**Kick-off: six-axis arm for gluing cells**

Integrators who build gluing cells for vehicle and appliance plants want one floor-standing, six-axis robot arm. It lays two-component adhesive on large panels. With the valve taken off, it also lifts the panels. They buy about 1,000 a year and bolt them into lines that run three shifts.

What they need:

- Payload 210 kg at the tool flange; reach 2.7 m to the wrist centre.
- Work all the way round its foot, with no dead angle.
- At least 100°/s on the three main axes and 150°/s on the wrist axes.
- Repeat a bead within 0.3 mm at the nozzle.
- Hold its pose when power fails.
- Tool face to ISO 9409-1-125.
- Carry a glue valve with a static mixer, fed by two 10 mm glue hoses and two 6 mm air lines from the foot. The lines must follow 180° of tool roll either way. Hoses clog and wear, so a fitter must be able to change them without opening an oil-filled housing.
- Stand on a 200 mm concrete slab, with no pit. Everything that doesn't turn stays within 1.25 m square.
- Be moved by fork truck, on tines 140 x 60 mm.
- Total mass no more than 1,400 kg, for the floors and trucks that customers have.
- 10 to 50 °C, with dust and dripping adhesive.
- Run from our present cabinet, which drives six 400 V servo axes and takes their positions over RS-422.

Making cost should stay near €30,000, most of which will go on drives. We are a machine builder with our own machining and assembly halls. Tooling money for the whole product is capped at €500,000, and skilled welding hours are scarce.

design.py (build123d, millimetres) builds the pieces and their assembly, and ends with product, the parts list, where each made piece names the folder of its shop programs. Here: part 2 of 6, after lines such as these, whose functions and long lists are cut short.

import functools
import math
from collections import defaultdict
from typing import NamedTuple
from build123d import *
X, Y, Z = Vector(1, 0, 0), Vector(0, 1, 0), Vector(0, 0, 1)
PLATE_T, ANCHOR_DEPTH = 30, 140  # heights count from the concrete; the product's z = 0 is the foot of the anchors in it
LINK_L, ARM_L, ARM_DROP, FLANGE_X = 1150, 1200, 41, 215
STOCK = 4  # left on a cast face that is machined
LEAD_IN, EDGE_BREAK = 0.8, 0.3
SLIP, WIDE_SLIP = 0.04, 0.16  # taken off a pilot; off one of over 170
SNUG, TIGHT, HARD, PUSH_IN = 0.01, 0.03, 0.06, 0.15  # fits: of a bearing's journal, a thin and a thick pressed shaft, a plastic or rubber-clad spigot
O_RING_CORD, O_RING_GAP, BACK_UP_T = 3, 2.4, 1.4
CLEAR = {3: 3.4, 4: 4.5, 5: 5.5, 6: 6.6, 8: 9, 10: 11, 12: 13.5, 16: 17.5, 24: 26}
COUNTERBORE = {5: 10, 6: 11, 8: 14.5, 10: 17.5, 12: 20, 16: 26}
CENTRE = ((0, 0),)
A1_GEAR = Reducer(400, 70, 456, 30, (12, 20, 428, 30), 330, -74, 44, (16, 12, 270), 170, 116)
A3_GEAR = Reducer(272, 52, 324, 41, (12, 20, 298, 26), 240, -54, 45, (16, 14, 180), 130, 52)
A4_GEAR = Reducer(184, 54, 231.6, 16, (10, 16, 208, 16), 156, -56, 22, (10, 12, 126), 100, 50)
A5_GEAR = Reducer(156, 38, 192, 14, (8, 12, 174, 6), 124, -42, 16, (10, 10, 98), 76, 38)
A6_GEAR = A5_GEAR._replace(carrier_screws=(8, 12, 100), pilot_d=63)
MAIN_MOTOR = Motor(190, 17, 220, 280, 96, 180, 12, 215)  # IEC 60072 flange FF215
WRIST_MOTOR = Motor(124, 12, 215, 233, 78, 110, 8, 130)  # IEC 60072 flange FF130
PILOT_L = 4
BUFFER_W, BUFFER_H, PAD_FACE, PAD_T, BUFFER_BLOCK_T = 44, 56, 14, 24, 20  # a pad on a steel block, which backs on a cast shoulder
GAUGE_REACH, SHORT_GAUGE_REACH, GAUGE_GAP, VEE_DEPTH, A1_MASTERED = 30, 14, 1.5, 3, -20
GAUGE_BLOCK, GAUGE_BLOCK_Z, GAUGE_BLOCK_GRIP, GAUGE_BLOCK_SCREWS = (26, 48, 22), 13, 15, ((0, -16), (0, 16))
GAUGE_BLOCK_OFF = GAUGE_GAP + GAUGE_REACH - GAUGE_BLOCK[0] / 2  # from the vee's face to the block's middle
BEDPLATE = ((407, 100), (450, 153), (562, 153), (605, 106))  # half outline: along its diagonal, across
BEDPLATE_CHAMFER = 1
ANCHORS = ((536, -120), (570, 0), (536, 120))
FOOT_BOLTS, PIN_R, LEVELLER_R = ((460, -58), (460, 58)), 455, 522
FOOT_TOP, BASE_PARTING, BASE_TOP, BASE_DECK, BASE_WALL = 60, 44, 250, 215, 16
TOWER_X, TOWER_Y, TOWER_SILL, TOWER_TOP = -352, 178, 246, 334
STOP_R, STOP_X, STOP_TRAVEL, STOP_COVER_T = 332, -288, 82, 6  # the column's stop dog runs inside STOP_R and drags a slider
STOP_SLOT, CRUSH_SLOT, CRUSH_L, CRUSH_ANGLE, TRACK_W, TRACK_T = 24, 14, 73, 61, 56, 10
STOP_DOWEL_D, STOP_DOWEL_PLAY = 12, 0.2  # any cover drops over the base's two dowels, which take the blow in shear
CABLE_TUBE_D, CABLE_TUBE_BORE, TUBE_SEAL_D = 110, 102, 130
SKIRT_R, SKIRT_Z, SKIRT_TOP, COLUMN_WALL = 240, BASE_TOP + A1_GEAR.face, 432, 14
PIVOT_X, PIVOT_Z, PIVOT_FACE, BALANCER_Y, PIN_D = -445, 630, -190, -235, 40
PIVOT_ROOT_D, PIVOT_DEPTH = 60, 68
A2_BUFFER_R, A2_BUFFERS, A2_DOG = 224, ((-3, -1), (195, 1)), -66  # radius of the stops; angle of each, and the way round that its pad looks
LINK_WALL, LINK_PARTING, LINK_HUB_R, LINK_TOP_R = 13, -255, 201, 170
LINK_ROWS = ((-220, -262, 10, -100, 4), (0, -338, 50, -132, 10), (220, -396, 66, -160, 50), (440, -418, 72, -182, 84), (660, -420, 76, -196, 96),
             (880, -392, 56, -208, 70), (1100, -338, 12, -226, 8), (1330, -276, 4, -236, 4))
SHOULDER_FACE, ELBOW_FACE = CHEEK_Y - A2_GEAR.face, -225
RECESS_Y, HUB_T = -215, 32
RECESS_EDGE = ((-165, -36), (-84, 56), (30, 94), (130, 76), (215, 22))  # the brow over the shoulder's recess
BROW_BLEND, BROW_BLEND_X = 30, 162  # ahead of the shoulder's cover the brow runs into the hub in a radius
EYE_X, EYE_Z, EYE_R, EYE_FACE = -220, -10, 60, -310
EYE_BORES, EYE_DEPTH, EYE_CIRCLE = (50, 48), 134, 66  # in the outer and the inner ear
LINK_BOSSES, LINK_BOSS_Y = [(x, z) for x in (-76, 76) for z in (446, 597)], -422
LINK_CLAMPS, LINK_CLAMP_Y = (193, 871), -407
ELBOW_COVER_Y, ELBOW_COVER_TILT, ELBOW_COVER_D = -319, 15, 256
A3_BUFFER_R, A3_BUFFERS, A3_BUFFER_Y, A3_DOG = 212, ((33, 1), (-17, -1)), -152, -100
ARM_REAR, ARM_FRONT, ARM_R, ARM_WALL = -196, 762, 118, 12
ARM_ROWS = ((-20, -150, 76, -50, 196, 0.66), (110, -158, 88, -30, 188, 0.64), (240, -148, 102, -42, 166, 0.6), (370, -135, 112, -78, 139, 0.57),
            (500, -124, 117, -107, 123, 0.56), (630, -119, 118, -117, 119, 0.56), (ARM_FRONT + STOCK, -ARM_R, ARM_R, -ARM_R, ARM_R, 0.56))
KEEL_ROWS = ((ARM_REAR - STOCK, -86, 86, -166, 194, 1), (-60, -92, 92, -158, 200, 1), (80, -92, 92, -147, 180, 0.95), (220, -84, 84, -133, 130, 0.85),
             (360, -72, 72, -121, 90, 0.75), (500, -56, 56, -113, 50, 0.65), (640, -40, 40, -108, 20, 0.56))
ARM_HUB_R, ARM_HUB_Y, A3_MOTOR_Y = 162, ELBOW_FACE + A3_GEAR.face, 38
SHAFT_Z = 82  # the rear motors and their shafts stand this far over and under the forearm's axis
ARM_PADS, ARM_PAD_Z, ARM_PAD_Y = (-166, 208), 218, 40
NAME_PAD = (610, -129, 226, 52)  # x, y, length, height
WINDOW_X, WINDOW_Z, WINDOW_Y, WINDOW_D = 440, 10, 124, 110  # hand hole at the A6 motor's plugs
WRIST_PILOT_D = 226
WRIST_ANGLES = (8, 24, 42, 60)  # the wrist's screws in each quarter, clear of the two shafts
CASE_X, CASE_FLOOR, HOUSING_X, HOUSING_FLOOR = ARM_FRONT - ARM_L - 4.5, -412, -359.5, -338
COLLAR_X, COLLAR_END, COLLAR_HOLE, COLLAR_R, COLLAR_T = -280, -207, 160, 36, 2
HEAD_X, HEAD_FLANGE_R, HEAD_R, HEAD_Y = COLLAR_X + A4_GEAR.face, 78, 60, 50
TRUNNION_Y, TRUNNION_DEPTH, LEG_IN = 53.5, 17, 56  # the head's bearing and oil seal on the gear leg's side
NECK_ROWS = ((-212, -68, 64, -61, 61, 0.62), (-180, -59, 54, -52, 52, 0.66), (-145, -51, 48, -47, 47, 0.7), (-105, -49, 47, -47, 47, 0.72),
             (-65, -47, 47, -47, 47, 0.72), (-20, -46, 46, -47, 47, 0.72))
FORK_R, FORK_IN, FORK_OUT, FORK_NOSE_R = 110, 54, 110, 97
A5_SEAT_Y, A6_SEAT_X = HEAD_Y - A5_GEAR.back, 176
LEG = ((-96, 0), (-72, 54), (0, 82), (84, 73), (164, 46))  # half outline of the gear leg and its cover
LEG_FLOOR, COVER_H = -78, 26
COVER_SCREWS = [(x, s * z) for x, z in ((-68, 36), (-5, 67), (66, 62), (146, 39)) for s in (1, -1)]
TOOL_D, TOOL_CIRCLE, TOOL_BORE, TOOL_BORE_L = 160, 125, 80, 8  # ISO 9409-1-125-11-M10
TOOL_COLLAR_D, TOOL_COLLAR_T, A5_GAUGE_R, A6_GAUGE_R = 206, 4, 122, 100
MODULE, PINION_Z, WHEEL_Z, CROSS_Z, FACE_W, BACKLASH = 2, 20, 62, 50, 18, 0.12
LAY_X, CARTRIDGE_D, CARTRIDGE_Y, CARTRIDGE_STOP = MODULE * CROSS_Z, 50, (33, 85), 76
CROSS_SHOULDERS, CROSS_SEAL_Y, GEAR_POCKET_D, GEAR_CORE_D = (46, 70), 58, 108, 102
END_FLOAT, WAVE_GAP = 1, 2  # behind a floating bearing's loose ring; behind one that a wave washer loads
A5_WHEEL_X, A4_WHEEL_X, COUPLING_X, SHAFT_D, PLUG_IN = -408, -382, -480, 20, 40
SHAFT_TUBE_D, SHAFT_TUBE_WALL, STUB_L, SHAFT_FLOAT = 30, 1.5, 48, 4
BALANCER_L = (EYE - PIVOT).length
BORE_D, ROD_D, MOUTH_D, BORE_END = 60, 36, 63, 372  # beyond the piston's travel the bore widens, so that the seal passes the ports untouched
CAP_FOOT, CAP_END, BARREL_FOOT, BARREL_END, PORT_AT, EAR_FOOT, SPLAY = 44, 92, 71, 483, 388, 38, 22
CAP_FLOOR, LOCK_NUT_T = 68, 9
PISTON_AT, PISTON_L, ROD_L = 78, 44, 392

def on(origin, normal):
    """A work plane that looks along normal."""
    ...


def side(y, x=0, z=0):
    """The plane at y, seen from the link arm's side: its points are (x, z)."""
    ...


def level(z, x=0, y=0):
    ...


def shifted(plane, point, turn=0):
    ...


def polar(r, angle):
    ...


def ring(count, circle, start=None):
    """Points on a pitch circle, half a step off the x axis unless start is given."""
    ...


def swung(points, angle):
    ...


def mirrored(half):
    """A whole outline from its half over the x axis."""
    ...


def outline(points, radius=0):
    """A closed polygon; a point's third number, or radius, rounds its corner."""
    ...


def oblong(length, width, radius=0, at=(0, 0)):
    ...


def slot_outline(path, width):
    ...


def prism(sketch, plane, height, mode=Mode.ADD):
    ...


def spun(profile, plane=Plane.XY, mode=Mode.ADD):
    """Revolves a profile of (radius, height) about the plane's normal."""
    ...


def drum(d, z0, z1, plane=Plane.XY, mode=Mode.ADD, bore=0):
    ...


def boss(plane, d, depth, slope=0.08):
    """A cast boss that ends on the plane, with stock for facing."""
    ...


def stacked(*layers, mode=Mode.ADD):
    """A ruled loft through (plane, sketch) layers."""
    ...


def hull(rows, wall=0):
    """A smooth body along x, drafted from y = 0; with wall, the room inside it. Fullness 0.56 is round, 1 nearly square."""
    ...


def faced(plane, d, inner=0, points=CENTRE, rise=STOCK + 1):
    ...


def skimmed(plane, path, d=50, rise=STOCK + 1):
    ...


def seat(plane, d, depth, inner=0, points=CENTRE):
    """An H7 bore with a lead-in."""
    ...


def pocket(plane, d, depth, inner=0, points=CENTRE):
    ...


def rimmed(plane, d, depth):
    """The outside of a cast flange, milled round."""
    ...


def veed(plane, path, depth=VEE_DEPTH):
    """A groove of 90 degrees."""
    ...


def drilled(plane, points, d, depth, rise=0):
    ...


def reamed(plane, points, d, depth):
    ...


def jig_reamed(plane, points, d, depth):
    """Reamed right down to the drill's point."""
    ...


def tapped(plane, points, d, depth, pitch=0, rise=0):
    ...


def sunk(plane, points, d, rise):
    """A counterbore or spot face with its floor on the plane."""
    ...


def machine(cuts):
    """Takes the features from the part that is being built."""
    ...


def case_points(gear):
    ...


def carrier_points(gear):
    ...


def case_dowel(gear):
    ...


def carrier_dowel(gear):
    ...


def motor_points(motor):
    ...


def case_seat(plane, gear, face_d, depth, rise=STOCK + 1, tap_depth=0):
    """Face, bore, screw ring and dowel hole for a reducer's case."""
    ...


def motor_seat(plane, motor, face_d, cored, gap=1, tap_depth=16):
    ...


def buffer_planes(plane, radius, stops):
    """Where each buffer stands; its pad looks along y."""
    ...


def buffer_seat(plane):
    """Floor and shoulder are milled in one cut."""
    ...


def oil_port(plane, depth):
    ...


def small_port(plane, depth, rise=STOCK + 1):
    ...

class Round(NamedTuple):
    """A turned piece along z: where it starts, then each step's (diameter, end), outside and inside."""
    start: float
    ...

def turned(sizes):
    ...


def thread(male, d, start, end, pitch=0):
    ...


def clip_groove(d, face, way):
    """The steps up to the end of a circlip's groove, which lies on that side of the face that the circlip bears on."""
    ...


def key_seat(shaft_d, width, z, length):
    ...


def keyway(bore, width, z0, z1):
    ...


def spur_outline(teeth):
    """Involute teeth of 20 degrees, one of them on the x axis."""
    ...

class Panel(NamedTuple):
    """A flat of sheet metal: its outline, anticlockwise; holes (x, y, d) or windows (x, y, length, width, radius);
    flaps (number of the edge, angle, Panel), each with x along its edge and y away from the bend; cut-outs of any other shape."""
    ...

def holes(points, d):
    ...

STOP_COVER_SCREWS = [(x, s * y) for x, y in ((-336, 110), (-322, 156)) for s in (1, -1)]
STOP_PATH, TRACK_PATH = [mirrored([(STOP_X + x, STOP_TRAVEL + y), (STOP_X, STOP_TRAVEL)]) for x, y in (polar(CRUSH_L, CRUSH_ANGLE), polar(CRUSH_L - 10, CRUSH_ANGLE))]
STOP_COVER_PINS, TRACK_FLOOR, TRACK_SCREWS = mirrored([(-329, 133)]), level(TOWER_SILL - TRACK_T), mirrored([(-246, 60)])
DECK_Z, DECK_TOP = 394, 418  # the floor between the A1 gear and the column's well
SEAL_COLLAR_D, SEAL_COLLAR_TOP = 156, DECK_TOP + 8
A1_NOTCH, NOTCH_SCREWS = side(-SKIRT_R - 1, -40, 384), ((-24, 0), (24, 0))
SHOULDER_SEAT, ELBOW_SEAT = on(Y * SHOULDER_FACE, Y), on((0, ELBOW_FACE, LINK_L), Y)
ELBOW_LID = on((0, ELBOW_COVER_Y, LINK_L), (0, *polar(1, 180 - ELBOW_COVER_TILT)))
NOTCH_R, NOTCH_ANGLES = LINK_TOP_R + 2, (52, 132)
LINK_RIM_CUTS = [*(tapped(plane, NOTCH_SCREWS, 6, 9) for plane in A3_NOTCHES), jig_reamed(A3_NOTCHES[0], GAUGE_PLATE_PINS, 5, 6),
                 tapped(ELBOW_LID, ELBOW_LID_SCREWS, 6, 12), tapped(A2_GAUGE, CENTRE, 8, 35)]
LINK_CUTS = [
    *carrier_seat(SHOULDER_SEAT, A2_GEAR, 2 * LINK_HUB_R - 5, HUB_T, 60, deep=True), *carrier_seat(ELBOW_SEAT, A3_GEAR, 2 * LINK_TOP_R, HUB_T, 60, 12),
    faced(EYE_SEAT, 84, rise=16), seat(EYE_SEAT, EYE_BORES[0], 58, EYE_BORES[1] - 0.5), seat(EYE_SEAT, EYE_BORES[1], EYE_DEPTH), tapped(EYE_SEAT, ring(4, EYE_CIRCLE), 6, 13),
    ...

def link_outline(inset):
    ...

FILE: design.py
def link_beam(wall=0):
    """The waisted beam: its flanks lean in from the parting, its two faces are crowned."""
    sections = []
    for z, outer, outer_fall, inner, inner_fall in LINK_ROWS:
        a, b = [[(x, y + fall * bool(x), z) for x in (-250, 0, 250)] for y, fall in ((outer + wall, outer_fall), (inner - wall, -inner_fall))]
        sections.append(Wire([Edge.make_three_point_arc(*a), Edge.make_line(a[2], b[2]), Edge.make_three_point_arc(*b[::-1]), Edge.make_line(b[0], a[0])]))
    with BuildPart() as beam:
        stacked(*((side(y), link_outline(wall + inset)) for y, inset in ((-430, 36), (LINK_PARTING, 0), (SHOULDER_FACE - 6, 5))))
        add(Solid.make_loft(sections), mode=Mode.INTERSECT)
    return beam.part


def link_recess(grow=0):
    """The scoop under the brow, where the cable conduit swings."""
    with BuildPart() as recess:
        with BuildSketch(side(RECESS_Y + grow)):
            with BuildLine():
                edge = Spline([(x, z + grow) for x, z in RECESS_EDGE])
                Polyline(edge @ 1, (215, -230), (-215, -230), (-215, RECESS_EDGE[0][1] + grow), edge @ 0)
            make_face()
        extrude(amount=240)
    return recess.part


@functools.cache
def link_skin():
    with BuildPart() as skin:
        add(link_beam())
        with BuildPart(mode=Mode.SUBTRACT) as scoop:
            add(link_recess())
            fillet(scoop.edges().filter_by(GeomType.BSPLINE).sort_by(Axis.Y)[-1], BROW_BLEND)
            split(link_recess(), Plane.YZ.offset(BROW_BLEND_X), Keep.BOTTOM, mode=Mode.ADD)
        with BuildPart(mode=Mode.SUBTRACT):  # the bevel round the hub's lower rim
            spun([(172, 0), (230, -26), (230, 10), (172, 10)], side(RECESS_Y))
            prism(outline([(-240, -240), (240, -240), (240, -10), (-240, -80)]), side(-150), 100, Mode.INTERSECT)
        boss(SHOULDER_SEAT, 2 * LINK_HUB_R - 8, 50, 0.03)
        boss(ELBOW_SEAT, 2 * LINK_TOP_R - 10, 26, 0.04)
        lug = lambda less: outline([(-150, EYE_Z - EYE_R + less), (-150, 190 - 3 * less), (EYE_X - 96 + 1.6 * less, EYE_Z - EYE_R + less, EYE_R - less - 7)])
        stacked(*((side(y), lug(less)) for y, less in ((EYE_FACE - STOCK, 6), (LINK_PARTING, 0), (-165, 4))))
        for z, radius, angle, spread, y0, y1 in ((0, 218, A2_DOG, 7.5, -200, -71), (LINK_L, A3_BUFFER_R, A3_DOG, 10, -232, A3_BUFFER_Y - 8)):
            dog = lambda more: outline([polar(radius + i * (14 + more), angle + j * (spread + more / 3)) for i, j in ((-1, -1), (1, -1), (1, 1), (-1, 1))], 4)
            stacked((side(y0, 0, z), dog(6)), (side(y1, 0, z), dog(0)))
        root = lambda less: outline(swung(mirrored([(180, 28 - less), (214, 28 - less)]), A2_DOG))
        stacked((side(-190), root(0)), (side(SHOULDER_FACE - 3), root(3)))
        for a in NOTCH_ANGLES:
            pad = lambda less: outline(swung(mirrored([(160, 39 - less), (NOTCH_R + 3 - less, 38 - less)]), a))
            stacked(*((side(LINK_PARTING + y, 0, LINK_L), pad(less)) for y, less in ((-10, 0.6), (0, 0), (18, 0.8))))
        for x, z in LINK_BOSSES:
            boss(side(LINK_BOSS_Y, x, z), 32, 22)
        for z in LINK_CLAMPS:
            stacked((side(LINK_CLAMP_Y + 32, 0, z), oblong(158, 44, 20)), (side(LINK_CLAMP_Y - STOCK, 0, z), oblong(150, 36, 16)))
    return skin.part


@functools.cache
def link_rooms():
    """The hollow from the shoulder's mouth to the elbow's, and the gap between the rod eye's two ears."""
    with BuildPart() as room:
        add(link_beam(LINK_WALL))
        add(link_recess(LINK_WALL + 6), mode=Mode.SUBTRACT)
        drum(440, -HUB_T - STOCK, 30, SHOULDER_SEAT, Mode.SUBTRACT)
        drum(350, -HUB_T - STOCK, 40, ELBOW_SEAT, Mode.SUBTRACT)
        drum(ELBOW_COVER_D + 20, -16, 30, ELBOW_LID, Mode.SUBTRACT)
        drum(266, -SHOULDER_FACE + HUB_T + STOCK, -RECESS_Y, side(0))
        drum(214, -ELBOW_FACE + HUB_T + STOCK, 380, side(0, 0, LINK_L))
        drum(60, -60, 24, SHOULDER_SEAT)
        drum(60, -60, 24, ELBOW_SEAT)
        drum(ELBOW_COVER_D + 4, 0, 24, ELBOW_LID)
        prism(oblong(68, 120, 30, (0, LINK_L - 100)), side(-280), 110)
        prism(outline([(-133, -339, 40), (133, -339, 40), (133, -205, 20), (-133, -205, 20)]), level(-20), 160)
    with BuildPart() as gap:
        prism(outline([(-330, -90), (-166, -90), (-166, 30), (-200, 70), (-215, 180), (-330, 180)]), side(BALANCER_Y + 22), 44)
    return room.part, gap.part


def make_link_arm():
    with BuildPart() as link:
        add(link_skin())
        for room in link_rooms():
            add(room, mode=Mode.SUBTRACT)
        machine(LINK_CUTS + LINK_RIM_CUTS)
    return link.part


# ================================================================ arm
ARM_HUB = side(ARM_HUB_Y, 0, ARM_DROP)
A3_MOTOR_FACE = on((0, A3_MOTOR_Y, ARM_DROP), Y)
REAR_FACES = [on((ARM_REAR, 0, s * SHAFT_Z), -X) for s in (1, -1)]
ARM_MOUTH = on(X * ARM_FRONT, X)
WINDOW_FACE, WINDOW_SCREWS = on((WINDOW_X, WINDOW_Y, WINDOW_Z), Y), ring(4, WINDOW_D + 20)
WRIST_SCREWS = [polar(A4_GEAR.case_screws[2] / 2, q + s * a) for a in WRIST_ANGLES for q in (0, 180) for s in (1, -1)]
A3_PLUG, A3_STOPS = level(ARM_DROP + ARM_HUB_R - 2, 0, -124), buffer_planes(side(A3_BUFFER_Y, 0, ARM_DROP), A3_BUFFER_R, A3_BUFFERS)
ARM_CUTS = [
    *case_seat(ARM_HUB, A3_GEAR, 2 * ARM_HUB_R + 10, 58, tap_depth=33),
    seat(side(ARM_HUB_Y + 58, 0, ARM_DROP), 62, 10, 52),
    *(cut for plane in A3_STOPS for cut in buffer_seat(plane)),
    *motor_seat(A3_MOTOR_FACE, MAIN_MOTOR, 250, 60, tap_depth=27), *oil_port(A3_PLUG, 30),
    faced(WINDOW_FACE, WINDOW_D + 50, WINDOW_D), tapped(WINDOW_FACE, WINDOW_SCREWS, 6, 12),
    skimmed(on(X * ARM_REAR, -X), [(y, z * s) for y, s in ((-66, 1), (-22, -1), (22, 1), (66, -1)) for z in (-225, 225)]),
    *(cut for face in REAR_FACES for cut in motor_seat(face, WRIST_MOTOR, 0, 80)[1:]),
    faced(ARM_MOUTH, 2 * ARM_R + 10, 186), seat(ARM_MOUTH, WRIST_PILOT_D, PILOT_L + 0.5, 186),
    tapped(ARM_MOUTH.offset(-PILOT_L - 0.5), WRIST_SCREWS[4:], 10, 25), reamed(ARM_MOUTH.offset(-PILOT_L - 0.5), case_dowel(A4_GEAR), 8, 11),
    skimmed(on(Z * -236, -Z), [(-50, 0), (40, 0)], rise=10),  # the fin's flat tip rests on the fixture
    *(skimmed(level(ARM_PAD_Z, x), [(0, -95), (0, 70)]) for x in ARM_PADS),
    tapped(level(ARM_PAD_Z), [(x, s * ARM_PAD_Y) for x in ARM_PADS for s in (1, -1)], 10, 22),
]


@functools.cache
def arm_skin():
    x, y, length, height = NAME_PAD
    with BuildPart() as skin:
        add(hull(ARM_ROWS))
        add(hull(KEEL_ROWS))
        spun([(0, 0), (ARM_HUB_R + 4, 0), (ARM_HUB_R, -ARM_HUB_Y + STOCK), (0, -ARM_HUB_Y + STOCK)], side(0, 0, ARM_DROP))
        (high, _), (low, _) = A3_BUFFERS

        def lug(root, tip, waist, *past):
            tips = lambda end, way: [polar(tip, end + way * a) for a in past]
            return outline([polar(root, low - past[0]), *tips(low, -1), (*polar(waist, (low + high) / 2), 40), *tips(high, 1)[::-1], polar(root, high + past[0])], 5)

        stacked((side(0, 0, ARM_DROP), lug(150, 248, 227, 7, -8)), (side(A3_BUFFER_Y - STOCK, 0, ARM_DROP), lug(150, 241, 220, 4.5, -8)))
        with BuildPart():  # the shoulder between the two buffers
            stacked((side(A3_BUFFER_Y + 4, 0, ARM_DROP), lug(160, 238, 217, -6.5)), (side(A3_BUFFER_Y - BUFFER_H + 2, 0, ARM_DROP), lug(160, 235, 214, -7.2)))
            spun([(0, -40), (160, -40), (160, -18), (186, -6), (189, 40), (0, 40)], ARM_HUB, Mode.SUBTRACT)
        for at in ARM_PADS:
            pad = lambda less: oblong(46 - 2 * less, 80 - 2 * less, 5, (at, ARM_PAD_Z + STOCK - 40))
            stacked((side(-62), pad(2)), (side(0), pad(0)), (side(62), pad(2)))
        stacked((side(y + 22), oblong(length + 4, height + 4, 5, (x, 0))), (side(y), oblong(length, height, 3, (x, 0))))
        fin = lambda less: outline([(-22 + less, -130), (-16 + less, -252 + 2 * less, 7), (130 - 2 * less, -130)])
        stacked((side(-8), fin(1)), (side(0), fin(0)), (side(8), fin(1)))
        boss(WINDOW_FACE, WINDOW_D + 40, 50)
    return skin.part


@functools.cache
def arm_rooms():
    """The way for the two shafts and the A6 motor, the A3 gear's chamber and its motor's bowl."""
    elbow = side(0, 0, ARM_DROP)
    with BuildPart() as room:
        add(hull(ARM_ROWS, ARM_WALL))
        add(hull(KEEL_ROWS, ARM_WALL))
        drum(600, ARM_REAR + 24, ARM_FRONT - 40, on((0, 0, 0), X), Mode.INTERSECT)
        drum(2 * ARM_HUB_R - 10, -ARM_HUB_Y - 74, 200, elbow, Mode.SUBTRACT)
        drum(284, -140, -A3_MOTOR_Y + 18, elbow, Mode.SUBTRACT)
        for point in motor_points(MAIN_MOTOR):
            drum(34, -41, 0, shifted(A3_MOTOR_FACE, point), Mode.SUBTRACT)
        drum(WINDOW_D + 40, -22, 10, WINDOW_FACE, Mode.SUBTRACT)
        drum(WINDOW_D, -60, 24, WINDOW_FACE)
        drum(188, -60, 24, ARM_MOUTH)
        for face in REAR_FACES:
            drum(80, -50, 24, face)
            drum(42, ARM_REAR + 30, ARM_FRONT + 24, on(Z * face.origin.Z, X))
    with BuildPart() as hub:
        r, floor = A3_GEAR.body_d / 2 - STOCK, -ARM_HUB_Y - 58
        spun([(0, 210), (r, 210), (r, floor), (26, floor), (26, 0), (30, 0), (30, -A3_MOTOR_Y - STOCK), (122, -A3_MOTOR_Y - STOCK),
              (124, -A3_MOTOR_Y + 1), (128, -A3_MOTOR_Y + 1), (131, -130), (0, -130)], elbow)
    return room.part, hub.part


def make_arm():
    with BuildPart() as arm:
        add(arm_skin())
        for room in arm_rooms():
            add(room, mode=Mode.SUBTRACT)
        machine(ARM_CUTS)
    return arm.part


# ================================================================ wrist housings
SHAFT_POINTS = ((0, SHAFT_Z), (0, -SHAFT_Z))
CASE_FRONT, CASE_REAR, HOUSING_REAR = level(HOUSING_X), on(Z * CASE_X, -Z), on(Z * HOUSING_X, -Z)
# The wrist has three oil rooms, each with a filler and a drain: gear case and A4 reducer; head and A5 reducer; fork and A6 reducer.
CASE_PLUG, CASE_FILLER = [on((*polar(ARM_R - 2, a), -390), polar(1, a)) for a in (270, 51)]
A4_BLOCK_SEAT, A4_GAUGE_X = shifted(level(A4_GEAR.flange_t), (0, -HEAD_FLANGE_R - GAUGE_BLOCK_OFF), -90), COLLAR_X + A4_GEAR.flange_t + GAUGE_BLOCK_Z
GEAR_CASE = Round(CASE_X, [(WRIST_PILOT_D - WIDE_SLIP, CASE_X + 5), (2 * ARM_R, HOUSING_X + 4.5)],
                  [(WRIST_MOTOR.pilot_d, CASE_X + 5), (30, CASE_X + 12), (26, CASE_FLOOR - 12), (40, CASE_FLOOR - 9 - END_FLOAT), (47, CASE_FLOOR), (134, HOUSING_X), (WRIST_PILOT_D, HOUSING_X + 4.5)],
                  [pocket(CASE_FRONT, 48, HOUSING_X - CASE_FLOOR, points=SHAFT_POINTS), seat(level(CASE_FLOOR), 37, 9, points=SHAFT_POINTS),
                   pocket(level(CASE_FLOOR - 9), 31, 2, points=SHAFT_POINTS), drilled(CASE_FRONT, WRIST_SCREWS[4:], CLEAR[10], HOUSING_X - CASE_X + 1),
                   tapped(CASE_FRONT, WRIST_SCREWS[:4], 10, 28), reamed(CASE_FRONT, case_dowel(A4_GEAR), 8, 11),
                   drilled(CASE_REAR, SHAFT_POINTS, 24, 21), seat(CASE_REAR, 30, 7, 24, SHAFT_POINTS), tapped(CASE_REAR, motor_points(WRIST_MOTOR), 8, 16),
                   reamed(CASE_REAR, case_dowel(A4_GEAR), 8, 11), sunk(CASE_PLUG, CENTRE, 26, 3), tapped(CASE_PLUG, CENTRE, 16, 15, 1.5), *small_port(CASE_FILLER, 52, 3)])
A4_HOUSING = Round(HOUSING_X, [(WRIST_PILOT_D - WIDE_SLIP, HOUSING_X + 5), (2 * ARM_R, COLLAR_X)], [(62, HOUSING_FLOOR), (A4_GEAR.body_d, COLLAR_X)],
                   [drilled(level(COLLAR_X), WRIST_SCREWS, CLEAR[10], COLLAR_X - HOUSING_X + 1), reamed(level(COLLAR_X), case_dowel(A4_GEAR), 8, 11),
                    seat(HOUSING_REAR, 37, 9 + WAVE_GAP, points=SHAFT_POINTS), reamed(HOUSING_REAR, case_dowel(A4_GEAR), 8, 11)])
CAP_SCREWS = [polar(A5_GEAR.case_screws[2] / 2, a) for a in (60, 120, 240, 300)]
TOOL_SEAT = A6_SEAT_X + A6_GEAR.face
TOOL_HOLES = ring(12, TOOL_CIRCLE, 0)
TOOL_FLANGE = Round(TOOL_SEAT, [(TOOL_COLLAR_D, TOOL_SEAT + TOOL_COLLAR_T), (TOOL_D - SLIP, FLANGE_X)], [(A6_GEAR.pilot_d, FLANGE_X - TOOL_BORE_L), (TOOL_BORE, FLANGE_X)],
                    [drilled(level(FLANGE_X), carrier_points(A6_GEAR), CLEAR[8], 24), sunk(level(FLANGE_X - 11), carrier_points(A6_GEAR), COUNTERBORE[8], 11),
                     veed(on((0, -A6_GAUGE_R, TOOL_SEAT), -Z), [(0, -6), (0, 4)], 2),
                     tapped(level(FLANGE_X), TOOL_HOLES[1:], 10, 26), reamed(level(FLANGE_X), TOOL_HOLES[:1], 10, 11), reamed(level(FLANGE_X), carrier_dowel(A6_GEAR), 8, 24)])


def make_gear_case():
    return turned(GEAR_CASE)


def make_a4_housing():
    return turned(A4_HOUSING)


def make_tool_flange():
    return turned(TOOL_FLANGE)


COLLAR_L = COLLAR_END - COLLAR_X - 0.5
COLLAR_SCREWS = [on(Vector(*polar(ARM_R, a), COLLAR_L - 7.5), polar(1, a)) for a in (90, 270)]
COLLAR_CUTS = [*(drilled(plane, CENTRE, CLEAR[5], 4, 1) for plane in COLLAR_SCREWS), drilled(on((0, ARM_R, COLLAR_END - A4_GAUGE_X), Y), CENTRE, 22, 4, 1)]


def make_collar():
    """The black shell over the A4 gear's screws; z runs back from its face."""
    t, hole = COLLAR_T, COLLAR_HOLE / 2
    with BuildPart() as collar:
        spun([(hole, 0), (ARM_R, 0, COLLAR_R), (ARM_R, COLLAR_L), (ARM_R - t, COLLAR_L), (ARM_R - t, t, COLLAR_R - t), (hole, t)])
        machine(COLLAR_CUTS)
    return collar.part


HEAD_REAR, HEAD_SIDE, HEAD_TRUNNION = on(X * HEAD_X, -X), on(Y * HEAD_Y, Y), side(-TRUNNION_Y)
NECK_BORE, SLEEVE_D, MITRE_ROOM_D = 74, 80, 81
A5_VEE = on((-A5_GAUGE_R, 45.5, 0), Y)
NECK_PLUGS = [on((-177, 0, s * 49.5), s * Z) for s in (1, -1)]
HEAD_CUTS = [
    faced(HEAD_REAR, 2 * HEAD_FLANGE_R + 14, NECK_BORE), seat(HEAD_REAR, A4_GEAR.pilot_d, 10, NECK_BORE), seat(HEAD_REAR.offset(-10), SLEEVE_D, 50, NECK_BORE),
    tapped(HEAD_REAR, carrier_points(A4_GEAR), 10, 20), reamed(HEAD_REAR, carrier_dowel(A4_GEAR), 8, 11),
    faced(HEAD_SIDE, 2 * HEAD_R + 8, 68), seat(HEAD_SIDE, A5_GEAR.pilot_d, 30, 68),
    tapped(HEAD_SIDE, carrier_points(A5_GEAR), 10, 23), reamed(HEAD_SIDE, carrier_dowel(A5_GEAR), 8, 11),
    faced(HEAD_TRUNNION, 2 * HEAD_R + 8, 64), seat(HEAD_TRUNNION, 72, TRUNNION_DEPTH, 64),
    rimmed(HEAD_REAR, 2 * HEAD_FLANGE_R, COLLAR_END - HEAD_X), veed(on((A4_GAUGE_X, 0, -HEAD_FLANGE_R), -Z), [(-10, 0), (8, 0)]),
    skimmed(A5_VEE, [(0, -34), (0, 34)], 26), veed(A5_VEE, [(-8, 0), (8, 0)]), *(cut for plane in NECK_PLUGS for cut in small_port(plane, 16)),
]


@functools.cache
def head_skin():
    with BuildPart() as skin:
        add(hull(NECK_ROWS))
        spun([(0, HEAD_X - STOCK), (HEAD_FLANGE_R + STOCK, HEAD_X - STOCK), (HEAD_FLANGE_R + STOCK, COLLAR_END - 2.5, 3), (0, COLLAR_END + 8)], on((0, 0, 0), X))
        spun([(0, -HEAD_Y - STOCK), (HEAD_R - 2, -HEAD_Y - STOCK), (HEAD_R, 0), (HEAD_R - 2, TRUNNION_Y + STOCK), (0, TRUNNION_Y + STOCK)], side(0))
    return skin.part


@functools.cache
def head_room():
    with BuildPart() as room:
        r, wide = NECK_BORE / 2, MITRE_ROOM_D / 2
        spun([(0, HEAD_X - 24), (r, HEAD_X - 24), (r, -40), (wide, -35), (wide, -26), (r, -20), (r, -12), (0, -12)], on((0, 0, 0), X))
        spun([(0, -HEAD_Y - 24), (34, -HEAD_Y - 24), (34, 20), (32, 30), (32, HEAD_Y + 24), (0, HEAD_Y + 24)], side(0))
    return room.part


def make_wrist_head():
    with BuildPart() as head:
        add(head_skin())
        add(head_room(), mode=Mode.SUBTRACT)
        machine(HEAD_CUTS)
    return head.part


FORK_RING, A5_SEAT, A6_SEAT, LEG_FACE = on(Y * FORK_OUT, Y), on(Y * A5_SEAT_Y, Y), on(X * A6_SEAT_X, X), side(-FORK_OUT)
A5_GAUGE, A6_GAUGE = A5_VEE.offset(GAUGE_GAP + GAUGE_REACH), on((TOOL_SEAT - GAUGE_GAP - GAUGE_REACH, 0, -A6_GAUGE_R), -X)
LEG_PLUG, CROSS_POINTS = on((30, -93, -78), -Z), ((0, 0), (LAY_X, 0))
FORK_CUTS = [
    faced(FORK_RING, 2 * FORK_R + 8, 186), seat(FORK_RING, A5_GEAR.flange_d + 2, FORK_OUT - A5_SEAT_Y, 148), *case_seat(A5_SEAT, A5_GEAR, 0, 41)[1:],
    *case_seat(A6_SEAT, A6_GEAR, 2 * A6_GAUGE_R + 32, 43),
    skimmed(LEG_FACE, [(x * s + 34, z) for z, s in ((-66, 1), (-22, -1), (22, 1), (66, -1)) for x in (-165, 165)]),
    pocket(LEG_FACE, GEAR_POCKET_D, FORK_OUT + LEG_FLOOR - STOCK, GEAR_CORE_D, CROSS_POINTS), *small_port(LEG_PLUG, 30, 9),
    pocket(side(LEG_FLOOR), CARTRIDGE_D + 6, -LEG_FLOOR - CARTRIDGE_STOP, 45, CROSS_POINTS), tapped(LEG_FACE, COVER_SCREWS, 6, 14),
    *(seat(side(-CARTRIDGE_STOP, x), CARTRIDGE_D, CARTRIDGE_STOP - y, 45) for x, y in ((0, LEG_IN - 1), (LAY_X, 6))),
    sunk(A5_GAUGE, CENTRE, 22, STOCK + 1), tapped(A5_GAUGE, CENTRE, 8, 27), tapped(A6_SEAT, [(0, -A6_GAUGE_R)], 8, 22),
    *(skimmed(on(A6_GAUGE.origin + Z * 10.5, -Z), [(x, -36), (x, 36)], 22, 24) for x in (-11, -30)),
]

def leg_outline(size=1):
    """The gear leg seen from the side, scaled about its middle."""
    middle = (LEG[0][0] + LEG[-1][0]) / 2
    points = [(middle + (x - middle) * size, z * size) for x, z in [*((x, -z) for x, z in LEG[:0:-1]), *LEG]]
    with BuildSketch() as sketch:
        with BuildLine():
            Spline(points)
            Line(points[-1], points[0])
        make_face()
    return sketch.sketch


@functools.cache
def fork_skin():
    with BuildPart() as skin:
        spun([(0, 90), (40, 90), (FORK_NOSE_R - 1, 130, 10), (FORK_NOSE_R, A6_SEAT_X + STOCK), (0, A6_SEAT_X + STOCK)], on((0, 0, 0), X))
        prism(outline([(61, 0, 24), (108, -66, 10), (150, -56), (150, 56), (108, 66, 10)]), side(FORK_IN + 6), 2 * FORK_IN + 12)
        spun([(0, FORK_IN), (FORK_R, FORK_IN, 4), (FORK_R - 2, FORK_OUT + STOCK, 8), (0, FORK_OUT + STOCK)], on((0, 0, 0), Y))
        stacked(*((side(y), outline(mirrored([(30, z), (x, tip)]), 8)) for y, z, x, tip in ((FORK_IN + 1, 102, 166, 72), (FORK_OUT - 8, 94, 158, 26))))
        # ears for the A5 and the A6 cartridge
        stacked(*((side(y), oblong(52 - 2 * less, 32 - 2 * less, 15 - less, (10 - A5_GAUGE_R, 0))) for y, less in ((FORK_IN + 5, 0), (A5_GAUGE.origin.Y + 2, 1))))
        stacked(*((side(y), oblong(21 - 2 * less, 32 - 2 * less, 2, (A6_SEAT_X - 8, 4 - A6_GAUGE_R))) for y, less in ((-13, 0.5), (0, 0), (13, 0.5))))
        stacked((side(-LEG_IN), leg_outline(1.03)), (LEG_FACE.offset(STOCK), leg_outline()))
    return skin.part


@functools.cache
def fork_rooms():
    with BuildPart() as train:
        spun([(0, LAY_X), (29, LAY_X), (29, 131), (68, 131), (74, 137), (74, A6_SEAT_X + 24), (0, A6_SEAT_X + 24)], on((0, 0, 0), X))
        drum(45, -22, 90, side(0, LAY_X))
        drum(45, 40, 90, side(0))
        prism(oblong(LAY_X + GEAR_CORE_D, GEAR_CORE_D, GEAR_CORE_D / 2 - 0.1, (LAY_X / 2, 0)), side(LEG_FLOOR), 56)
        with BuildPart():  # the oil's way to the A6 gear
            drum(GEAR_CORE_D - 2, 62, 80, side(0, LAY_X))
            prism(oblong(30, 80, 0, (152, 0)), side(-60), 22, Mode.INTERSECT)
    with BuildPart() as gear:
        spun([(0, 40), (74, 40), (74, A5_SEAT_Y + STOCK), (93, A5_SEAT_Y + STOCK), (93, FORK_OUT + 24), (0, FORK_OUT + 24)], on((0, 0, 0), Y))
    return train.part, gear.part


def make_wrist_fork():
    with BuildPart() as fork:
        add(fork_skin())
        for room in fork_rooms():
            add(room, mode=Mode.SUBTRACT)
        machine(FORK_CUTS)
    return fork.part


COVER_PLUG = level(12, -68)
COVER_CUTS = [
    skimmed(on((0, 0, 0), -Z), [(x * s + 34, z) for z, s in ((-66, 1), (-22, -1), (22, 1), (66, -1)) for x in (-165, 165)]),
    sunk(level(6), COVER_SCREWS, COUNTERBORE[6], 18), drilled(level(6), COVER_SCREWS, CLEAR[6], 7),
    sunk(COVER_PLUG, CENTRE, 26, 14), tapped(COVER_PLUG, CENTRE, 16, 15, 1.5),
]


@functools.cache
def cover_skin():
    with BuildPart() as cover:
        loft([level(z) * leg_outline(size) for z, size in ((-STOCK, 1.01), (4, 0.98), (13, 0.88), (20, 0.68), (24.5, 0.38), (COVER_H, 0.08))])
    return cover.part


def cover_room():
    with BuildPart() as room:
        stacked((level(-STOCK - 1), oblong(196, 100, 49, (36, 0))), (level(14), oblong(170, 74, 36, (36, 0))))
        stacked((level(-STOCK - 1), oblong(44, 20, 9, (-62, 0))), (level(2), oblong(42, 18, 8, (-62, 0))))
    return room.part


def make_side_cover():
    with BuildPart() as cover:
        add(cover_skin())
        add(cover_room(), mode=Mode.SUBTRACT)
        machine(COVER_CUTS)
    return cover.part


# ================================================================ wrist shafts and gears
SHAFT_START, SHAFT_END = ARM_REAR - ARM_L - PLUG_IN + SHAFT_FLOAT, COUPLING_X - 1  # the rear end slides in its motor
PINION_KEY, A6_KEYS = (SHAFT_D, 6, COUPLING_X + 16, 25), [(SHAFT_D, 6, CASE_X - 22, 25), (14, 4, -25, 12)]
STUB_KEY = (SHAFT_D, 6, 17, 25)
TUBE_KEYS, CROSS_KEYS = [(32, 6, A5_WHEEL_X + 9, 14), (32, 6, -44, 14)], [(14, 4, 25, 12), (14, 4, 95, 12)]
A4_KEY, A5_KEY, A6_KEY = (50, 8, A4_WHEEL_X + 9, 14), (32, 6, 42, 14), (14, 4, 25, 12)
MITRE_NOSE = 17  # the A6 train's shafts end this far from their mitres' apex
PINION_TEETH = {"A4": (A4_WHEEL_X - 1, A4_WHEEL_X + FACE_W + 1), "A5": (A5_WHEEL_X - 1, A5_WHEEL_X + FACE_W + 1)}
PINIONS = {axis: Round(COUPLING_X, [(SHAFT_D - SLIP, CASE_FLOOR - 9), (SHAFT_D + SNUG, CASE_FLOOR), (24, z0), (MODULE * (PINION_Z + 2), z1), (24, HOUSING_X),
                                    (SHAFT_D + SNUG, HOUSING_X + 9)], [], [key_seat(*PINION_KEY)]) for axis, (z0, z1) in PINION_TEETH.items()}
SHAFT_STUB = Round(0, [(SHAFT_D, STUB_L - 8), (SHAFT_TUBE_D, STUB_L), (SHAFT_TUBE_D - 2 * SHAFT_TUBE_WALL - SLIP, STUB_L + 16)], [], [key_seat(*STUB_KEY)])
COUPLING_SCREWS = [on((-17, 0, z), -X) for z in (-16, 16)]
COUPLING = Round(-32, [(34, 32)], [(SHAFT_D + TIGHT, 32)], [tapped(plane, CENTRE, 6, 9, rise=1) for plane in COUPLING_SCREWS])
NEEDLE_X, TUBE_END, SHIM_T = -48.5, -36, 1  # the A6 shaft runs in a needle bearing, between a shim and the needle thrust bearing on the tube's end


def end_tap(z, way):
    """For the screw and washer that keep a gear on."""
    return tapped(on(Z * z, way), CENTRE, 5, 10)


# The A4 and A5 wheels slide on at 130 C, 50 under their tempering heat, and shrink tight; a key drives each, and a circlip keeps it.
A5_TUBE = Round(CASE_FLOOR - 9, [(30 + SNUG, CASE_FLOOR), *clip_groove(32 + 2 * SNUG, A5_WHEEL_X, -1), (32 + 2 * SNUG, A5_WHEEL_X + FACE_W), (34.6, HEAD_X), (35 - 2 * SLIP, -64),
                                 (35 + SNUG, -54), (40, -52), (32 + 2 * SNUG, TUBE_END)],
                [(26, CASE_FLOOR - 4), (21, NEEDLE_X - SHIM_T), (22, TUBE_END)], [key_seat(*key) for key in TUBE_KEYS])
A6_SHAFT = Round(CASE_X - PLUG_IN + 1, [(SHAFT_D, NEEDLE_X - SHIM_T - 0.1), (16 - SNUG, TUBE_END - 0.2), (15 - SLIP, -32), (14 + TIGHT, -MITRE_NOSE)], [],
                 [*(key_seat(*key) for key in A6_KEYS), end_tap(-MITRE_NOSE, Z)])
NECK_SEAL_X = HEAD_X + 12
NECK_SLEEVE = Round(HEAD_X + PILOT_L + 0.2, [(94, HEAD_X + 10), (SLEEVE_D + SLIP, HEAD_X + 58), (68, -47)],
                    [(50, NECK_SEAL_X), (48, -64), *clip_groove(55 + SNUG, -54, 1), (55 + SNUG, -47)])
# Each cross shaft is located by its 6202, between a shoulder and a circlip; the 6302 behind the mitre floats.
CROSS_CLIP_Y, CROSS_GEAR_Y = CROSS_SHOULDERS[1] + 11, CARTRIDGE_Y[1] + 1
CARTRIDGE = Round(CARTRIDGE_Y[0], [(CARTRIDGE_D + SNUG, LEG_IN), (CARTRIDGE_D + HARD, CARTRIDGE_STOP), (CARTRIDGE_D + 5, CARTRIDGE_Y[1])],
                  [(42 + 2 * SNUG, CROSS_SHOULDERS[0] + END_FLOAT), (30, CROSS_SEAL_Y), (27, CROSS_SHOULDERS[1]),
                   *clip_groove(35 + TIGHT, CROSS_CLIP_Y, 1), (35 + TIGHT, CARTRIDGE_Y[1])])  # the press fit closes the outer seat by 0.02
CROSS_END = CROSS_GEAR_Y + FACE_W - 0.3
CROSS_SHAFT = Round(MITRE_NOSE, [(14 + TIGHT, 32.2), (15 + SNUG, CROSS_SHOULDERS[0]), (SHAFT_D, CROSS_SHOULDERS[1]), (15 + SNUG, CROSS_GEAR_Y - 0.2), (14 + TIGHT, CROSS_END)],
                    [], [*(key_seat(*key) for key in CROSS_KEYS), end_tap(MITRE_NOSE, -Z), end_tap(CROSS_END, Z)])
GEAR_SPACER = Round(CROSS_CLIP_Y, [(21, CROSS_GEAR_Y)], [(15.1, CROSS_GEAR_Y)])
A4_WHEEL, A5_WHEEL, CROSS_GEAR = (WHEEL_Z, 50, 8), (WHEEL_Z, 32, 6), (CROSS_Z, 14, 4)  # teeth, bore, key
PRESS_HOLES = [drilled(level(FACE_W), ring(3, 47), 10, FACE_W + 1)]  # three pins reach through the cross gear and press on its cartridge's flange


def gear_blank(teeth, bore):
    return Round(0, [(MODULE * (teeth + 2), FACE_W)], [(bore, FACE_W)])


def spur_gear(teeth, bore, key, cuts=()):
    with BuildPart() as gear:
        spun(gear_blank(teeth, bore).profile)
        prism(spur_outline(teeth), Plane.XY, FACE_W, Mode.INTERSECT)
        keyway(bore, key, 0, FACE_W)
        machine(cuts)
    return gear.part


def make_a4_wheel():
    return spur_gear(*A4_WHEEL)


def make_a5_wheel():
    return spur_gear(*A5_WHEEL)


def make_cross_gear():
    return spur_gear(*CROSS_GEAR, PRESS_HOLES)


def pinion(axis):
    z0, z1 = PINION_TEETH[axis]
    with BuildPart() as shaft:
        add(turned(PINIONS[axis]))
        with BuildPart(mode=Mode.SUBTRACT):
            drum(60, z0, z1)
            prism(spur_outline(PINION_Z), level(z0), z1 - z0, Mode.SUBTRACT)
    return shaft.part


def make_a4_pinion():
    return pinion("A4")


def make_a5_pinion():
    return pinion("A5")


def make_connecting_shaft():
    """A tube, so that it whirls well above its motor's top speed."""
    with BuildPart() as shaft:
        drum(SHAFT_TUBE_D, SHAFT_START + STUB_L, SHAFT_END - STUB_L, bore=SHAFT_TUBE_D - 2 * SHAFT_TUBE_WALL)
    return shaft.part


def make_shaft_stub():
    return turned(SHAFT_STUB)


def make_coupling():
    with BuildPart() as coupling:
        add(turned(COUPLING))
        keyway(SHAFT_D, 6, COUPLING.start, COUPLING.end)
    return coupling.part


def make_a5_tube():
    return turned(A5_TUBE)


def make_a6_shaft():
    return turned(A6_SHAFT)


def make_neck_sleeve():
    return turned(NECK_SLEEVE)


def make_bearing_cartridge():
    return turned(CARTRIDGE)


def make_cross_shaft():
    return turned(CROSS_SHAFT)


def make_gear_spacer():
    return turned(GEAR_SPACER)


# ================================================================ counterbalance
# The cap is screwed home, backed off by up to a turn until the accumulators stand square to the pivot, and jammed there by its lock nut.
CAP_THREAD = (BARREL_FOOT + 3, CAP_END + LOCK_NUT_T + 4)
EAR_SEATS = [on((s * EAR_FOOT, 0, PORT_AT), s * X) for s in (1, -1)]
BARREL = Round(BARREL_FOOT, [(69, CAP_THREAD[0]), (72, CAP_THREAD[1]), (69, CAP_THREAD[1] + 5), (72, 346), (84, 450), (77, 456), (80, BARREL_END)], [(BORE_D, BORE_END), (MOUTH_D, BARREL_END)],
               [cut for plane in EAR_SEATS for cut in (skimmed(on(plane.origin - Z * 7, plane.z_dir), [(-50, 0), (50, 0)]), drilled(plane, CENTRE, 8, 10))],
               [thread(True, 80, BARREL_END, 456, 2), thread(True, 72, *CAP_THREAD, 2)], (MOUTH_D - BORE_D) / 2)
BARREL_CAP = Round(CAP_FOOT, [(72 - SLIP, 64), (86, CAP_END)], [(56, CAP_FLOOR), (69.8, CAP_FLOOR + 3), (72, CAP_END)], [], [thread(False, 72, CAP_END, CAP_FLOOR + 3, 2)])
CAP_LOCK_NUT = Round(0, [(88, LOCK_NUT_T)], [(72, LOCK_NUT_T)], [drilled(on((*polar(44, a), LOCK_NUT_T / 2), polar(1, a)), CENTRE, 5, 4, 1) for a in range(0, 360, 90)],
                     [thread(False, 72, LOCK_NUT_T, 0, 2)])
REAR_EYE = Round(-40, [(116, 40)], [(PIVOT_ROOT_D + 5, -16), (56, -11), (62 - 2 * SNUG, 11), (68, 40)], [pocket(on(X * 58, X), 72, 58 - CAP_FOOT), drilled(on(X * CAP_FOOT, X), [(0, -24)], 4, 14)])
GLAND_NUT = Round(450.5, [(110, 505)], [(80, BARREL_END + 1), (77.8, BARREL_END + 6), (ROD_D + 2, 505)], [drilled(level(505), ring(2, 84), 8, 7)], [thread(False, 80, 450.5, BARREL_END + 1, 2)])
BUSH_GROOVE_D, BUSH_RING_AT = MOUTH_D - 2 * O_RING_GAP, 466
BACK_UP_AT = BUSH_RING_AT + 2  # on the O-ring's dry side, a back-up ring shuts the gap to the barrel
GUIDE_BUSH = Round(455, [(MOUTH_D - SLIP, BUSH_RING_AT - 2), (BUSH_GROOVE_D, BACK_UP_AT + BACK_UP_T), (MOUTH_D - SLIP, BARREL_END), (76, BARREL_END + 6)],
                   [(46, 463), (ROD_D, BARREL_END - 2), (46, BARREL_END + 6)])
SEAL_GROOVE, BAND_GROOVE, BAND_GAP = (49, 4.2), (57, 9.7), 13  # root and width; the seal's to ISO 7425-1
PISTON_D, PISTON_MID = BORE_D - 0.4, PISTON_AT + PISTON_L / 2
PISTON_GROOVES = [step for z, (root, width) in ((-BAND_GAP, BAND_GROOVE), (0, SEAL_GROOVE), (BAND_GAP, BAND_GROOVE))
                  for step in ((PISTON_D, PISTON_MID + z - width / 2), (root, PISTON_MID + z + width / 2))]
PISTON = Round(PISTON_AT, [*PISTON_GROOVES, (PISTON_D, PISTON_AT + PISTON_L)], [(24, PISTON_AT + 32), (26, PISTON_AT + PISTON_L)], [], [thread(False, 24, PISTON_AT, PISTON_AT + 32, 2)])
ROD_FROM, ROD_TO = PISTON_AT + PISTON_L, PISTON_AT + PISTON_L + ROD_L
PISTON_ROD = Round(PISTON_AT + 1, [(24, ROD_FROM - 15), (21, ROD_FROM - 11), (26 - SLIP, ROD_FROM - 7.5), (22, ROD_FROM - 4), (26 - SLIP, ROD_FROM),
                                   (ROD_D - SLIP, ROD_TO), (21, ROD_TO + 4), (24, ROD_TO + 28)], [], [],
                   [thread(True, 24, PISTON_AT + 1, ROD_FROM - 15, 2), thread(True, 24, ROD_TO + 28, ROD_TO + 4, 2)])
PIN_SHOULDER = PIVOT_FACE - BALANCER_Y - 14
PIN_END = PIN_SHOULDER + 27.5
# One screw through the pivot pin draws bearing and pin against the floor of the column's bore.
PIVOT_PIN = Round(-PIVOT_DEPTH, [(PIVOT_ROOT_D + HARD, PIN_SHOULDER - 7), (48, PIN_SHOULDER), (PIN_D - TIGHT / 2, PIN_END)], [],
                  [drilled(plane, CENTRE, CLEAR[12], 65) for plane in (level(PIN_END), on(Z * -PIVOT_DEPTH, -Z))])
# The rod eye's bearing lies between the pin's shoulder and the bush, clear of the two cast ears.
EYE_MID = BALANCER_Y - EYE_FACE
EYE_PIN = Round(-6, [(80, 0), (EYE_BORES[0] - TIGHT / 2, EYE_MID - 20), (46, EYE_MID - 14.1), (PIN_D - TIGHT / 2, EYE_DEPTH - 2)], [],
                [tapped(on(Z * -6, -Z), CENTRE, 16, 24), drilled(on(Z * -6, -Z), ring(4, EYE_CIRCLE), CLEAR[6], 7)])
EYE_BUSH = Round(EYE_MID + 14, [(EYE_BORES[1] + TIGHT, EYE_DEPTH)], [(PIN_D + SLIP, EYE_DEPTH)])
EAR_W, EAR_SLOPE = 50, math.tan(math.radians(SPLAY))
EAR = ((EAR_FOOT, 358), (55, 358), (108, 358 + 53 * EAR_SLOPE), (108, 405), (EAR_FOOT, 405))
EAR_PORT, EAR_TIP = Plane((78, 358 + 23 * EAR_SLOPE, EAR_W / 2), Z, polar(1, SPLAY - 90)), on((108, PORT_AT + 4.5, EAR_W / 2), X)
EAR_CUTS = [drilled(on((EAR_FOOT, PORT_AT, EAR_W / 2), -X), CENTRE, 8, 58), tapped(EAR_TIP, CENTRE, 16, 13, 1.5), tapped(EAR_PORT, CENTRE, 20, 15, 1.5)]


def make_barrel():
    return turned(BARREL)


def make_barrel_cap():
    return turned(BARREL_CAP)


def make_cap_lock_nut():
    return turned(CAP_LOCK_NUT)


def make_rear_eye():
    return turned(REAR_EYE)


def make_gland_nut():
    return turned(GLAND_NUT)


def make_guide_bush():
    return turned(GUIDE_BUSH)


def make_piston():
    return turned(PISTON)


def make_piston_rod():
    return turned(PISTON_ROD)


def make_pivot_pin():
    return turned(PIVOT_PIN)


def make_eye_pin():
    return turned(EYE_PIN)


def make_eye_bush():
    return turned(EYE_BUSH)


ROD_EYE_L, ROD_EYE_T, ROD_HEAD_T = BALANCER_L - ROD_TO, 34, 26  # the head is narrower than its bearing's inner ring
ROD_HEAD_FACES = [on(Z * (ROD_EYE_T + s * ROD_HEAD_T) / 2, s * Z) for s in (1, -1)]
ROD_EYE_CUTS = [*(faced(face, 96, rise=(ROD_EYE_T - ROD_HEAD_T) / 2) for face in ROD_HEAD_FACES), seat(ROD_HEAD_FACES[0], 62 - 2 * SNUG, ROD_HEAD_T / 2 + 11),
                pocket(level(ROD_EYE_T / 2 - 11), 56, 6.5), tapped(on((-ROD_EYE_L, 0, ROD_EYE_T / 2), -X), CENTRE, 24, 32, 2)]


def rod_eye_outline():
    with BuildSketch() as sketch:
        Circle(44)
        add(oblong(ROD_EYE_L, ROD_D, 0, (-ROD_EYE_L / 2, 0)))
        fillet([sketch.vertices().sort_by_distance((-40, s * ROD_D / 2, 0))[0] for s in (1, -1)], 12)
    return sketch.sketch


def make_rod_eye():
    with BuildPart() as eye:
        prism(rod_eye_outline(), Plane.XY, ROD_EYE_T)
        machine(ROD_EYE_CUTS)
    return eye.part


def make_manifold():
    with BuildPart() as manifold:
        prism(outline(EAR), Plane.XY, EAR_W)
        machine(EAR_CUTS)
    return manifold.part


# ================================================================ floor mounting and A1 stop
BEDPLATE_CUTS = [drilled(level(PLATE_T), ANCHORS, 18, PLATE_T + 1), tapped(level(PLATE_T), FOOT_BOLTS, 24, PLATE_T + 6),
                 tapped(level(PLATE_T), [(LEVELLER_R, 0)], 20, PLATE_T + 5), seat(level(PLATE_T), 20, 10, points=[(PIN_R, 0)]),
                 tapped(level(PLATE_T - 10), [(PIN_R, 0)], 8, 23)]
ROUND_PIN = Round(-9, [(20 - SLIP, 0), (30 - SLIP, 22), (24, 30)], [(CLEAR[8], 30)])
FLAT_PIN = ROUND_PIN._replace(cuts=[skimmed(level(-0.2), [(s * 19.5, -20), (s * 19.5, 20)], 14.6, 23) for s in (1, -1)])
CABLE_TUBE_TOP = SEAL_COLLAR_TOP + 6
CABLE_TUBE = Round(BASE_DECK - 3, [(CABLE_TUBE_D + HARD + TIGHT, BASE_TOP - PILOT_L - 1), (CABLE_TUBE_D + 5.6, BASE_TOP + 4.5), (CABLE_TUBE_D, BASE_TOP + 9.3),
                                   (CABLE_TUBE_D + 5.6, BASE_TOP + 13), (CABLE_TUBE_D, CABLE_TUBE_TOP)], [(CABLE_TUBE_BORE, CABLE_TUBE_TOP)])
GEAR_SPIGOT = Round(DECK_Z - 24, [(140 - SNUG, DECK_Z - 6 + END_FLOAT), (148, DECK_Z), (140 + HARD + TIGHT, DECK_Z + 11.5)], [(120, DECK_Z + 11.5)])
STOP_SLIDER = Round(TOWER_SILL - TRACK_T + 0.5, [(STOP_SLOT - 0.4, TOWER_SILL), (39.8, TOWER_TOP - 0.5), (STOP_SLOT - 0.4, TOWER_TOP + 14)])
STOP_SLOTS = [slot_outline(STOP_PATH[1:3], STOP_SLOT), slot_outline(STOP_PATH, CRUSH_SLOT)]
STOP_COVER = Panel([(x, y, 12) for x, y in mirrored([(TOWER_X, 174), (-186, 174), (-232, 100), (-252, 36)])], holes(STOP_COVER_SCREWS, CLEAR[10]), cutouts=STOP_SLOTS)
STOP_COVER_CUTS = [jig_reamed(level(STOP_COVER_T), STOP_COVER_PINS, STOP_DOWEL_D + STOP_DOWEL_PLAY, STOP_COVER_T + 1)]
# The dog's foot is a dovetail, let into the underside of the A1 case's flange and clamped by four of the ring screws
DOG_Z, DOG_T, DOG_W, DOG_ROOT_W, DOG_BUFFER_X, DOG_FOOT_R, DOVETAIL = SKIRT_Z - A1_GEAR.flange_t, 22, 36, 64, 298, 185, ((100, 137), (260, 100))
DOG_FACES = [on((DOG_BUFFER_X, s * DOG_W / 2, DOG_T / 2), s * Y) for s in (1, -1)]
DOG_CUTS = [drilled(level(DOG_T), [p for p in case_points(A1_GEAR) if p[0] > DOG_FOOT_R], CLEAR[12], DOG_T + 1), tapped(DOG_FACES[0], CENTRE, 10, DOG_W + 3)]


def make_bedplate():
    with BuildPart() as plate:
        prism(outline(mirrored(BEDPLATE)), Plane.XY, PLATE_T)
        chamfer(plate.edges().group_by(Axis.Z)[0], EDGE_BREAK)
        chamfer(plate.edges().group_by(Axis.Z)[-1], BEDPLATE_CHAMFER)
        machine(BEDPLATE_CUTS)
    return plate.part


def make_round_pin():
    return turned(ROUND_PIN)


def make_flat_pin():
    return turned(FLAT_PIN)


def make_cable_tube():
    return turned(CABLE_TUBE)


def make_gear_spigot():
    return turned(GEAR_SPIGOT)


def make_stop_slider():
    return turned(STOP_SLIDER)


NOTCH_T = 5
NOTCH_PLATE = Panel([(-35, -12, 4), (35, -12, 4), (35, 12, 4), (5, 12), (0, 6), (-5, 12), (-35, 12, 4)], holes(NOTCH_SCREWS, CLEAR[6]))
TONGUE_L = 46
GAUGE_PLATE = Panel([(-35, -12, 4), (35, -12, 4), (35, 12, 4), (10, 12, 6), (10, TONGUE_L + 10, 6), (-10, TONGUE_L + 10, 6), (-10, 12, 6), (-35, 12, 4)], holes(NOTCH_SCREWS, CLEAR[6]))
PLATE_GAUGE, BLOCK_GAUGE = level(NOTCH_T, 0, TONGUE_L), on((GAUGE_BLOCK[0] / 2, 0, GAUGE_BLOCK_Z), X)
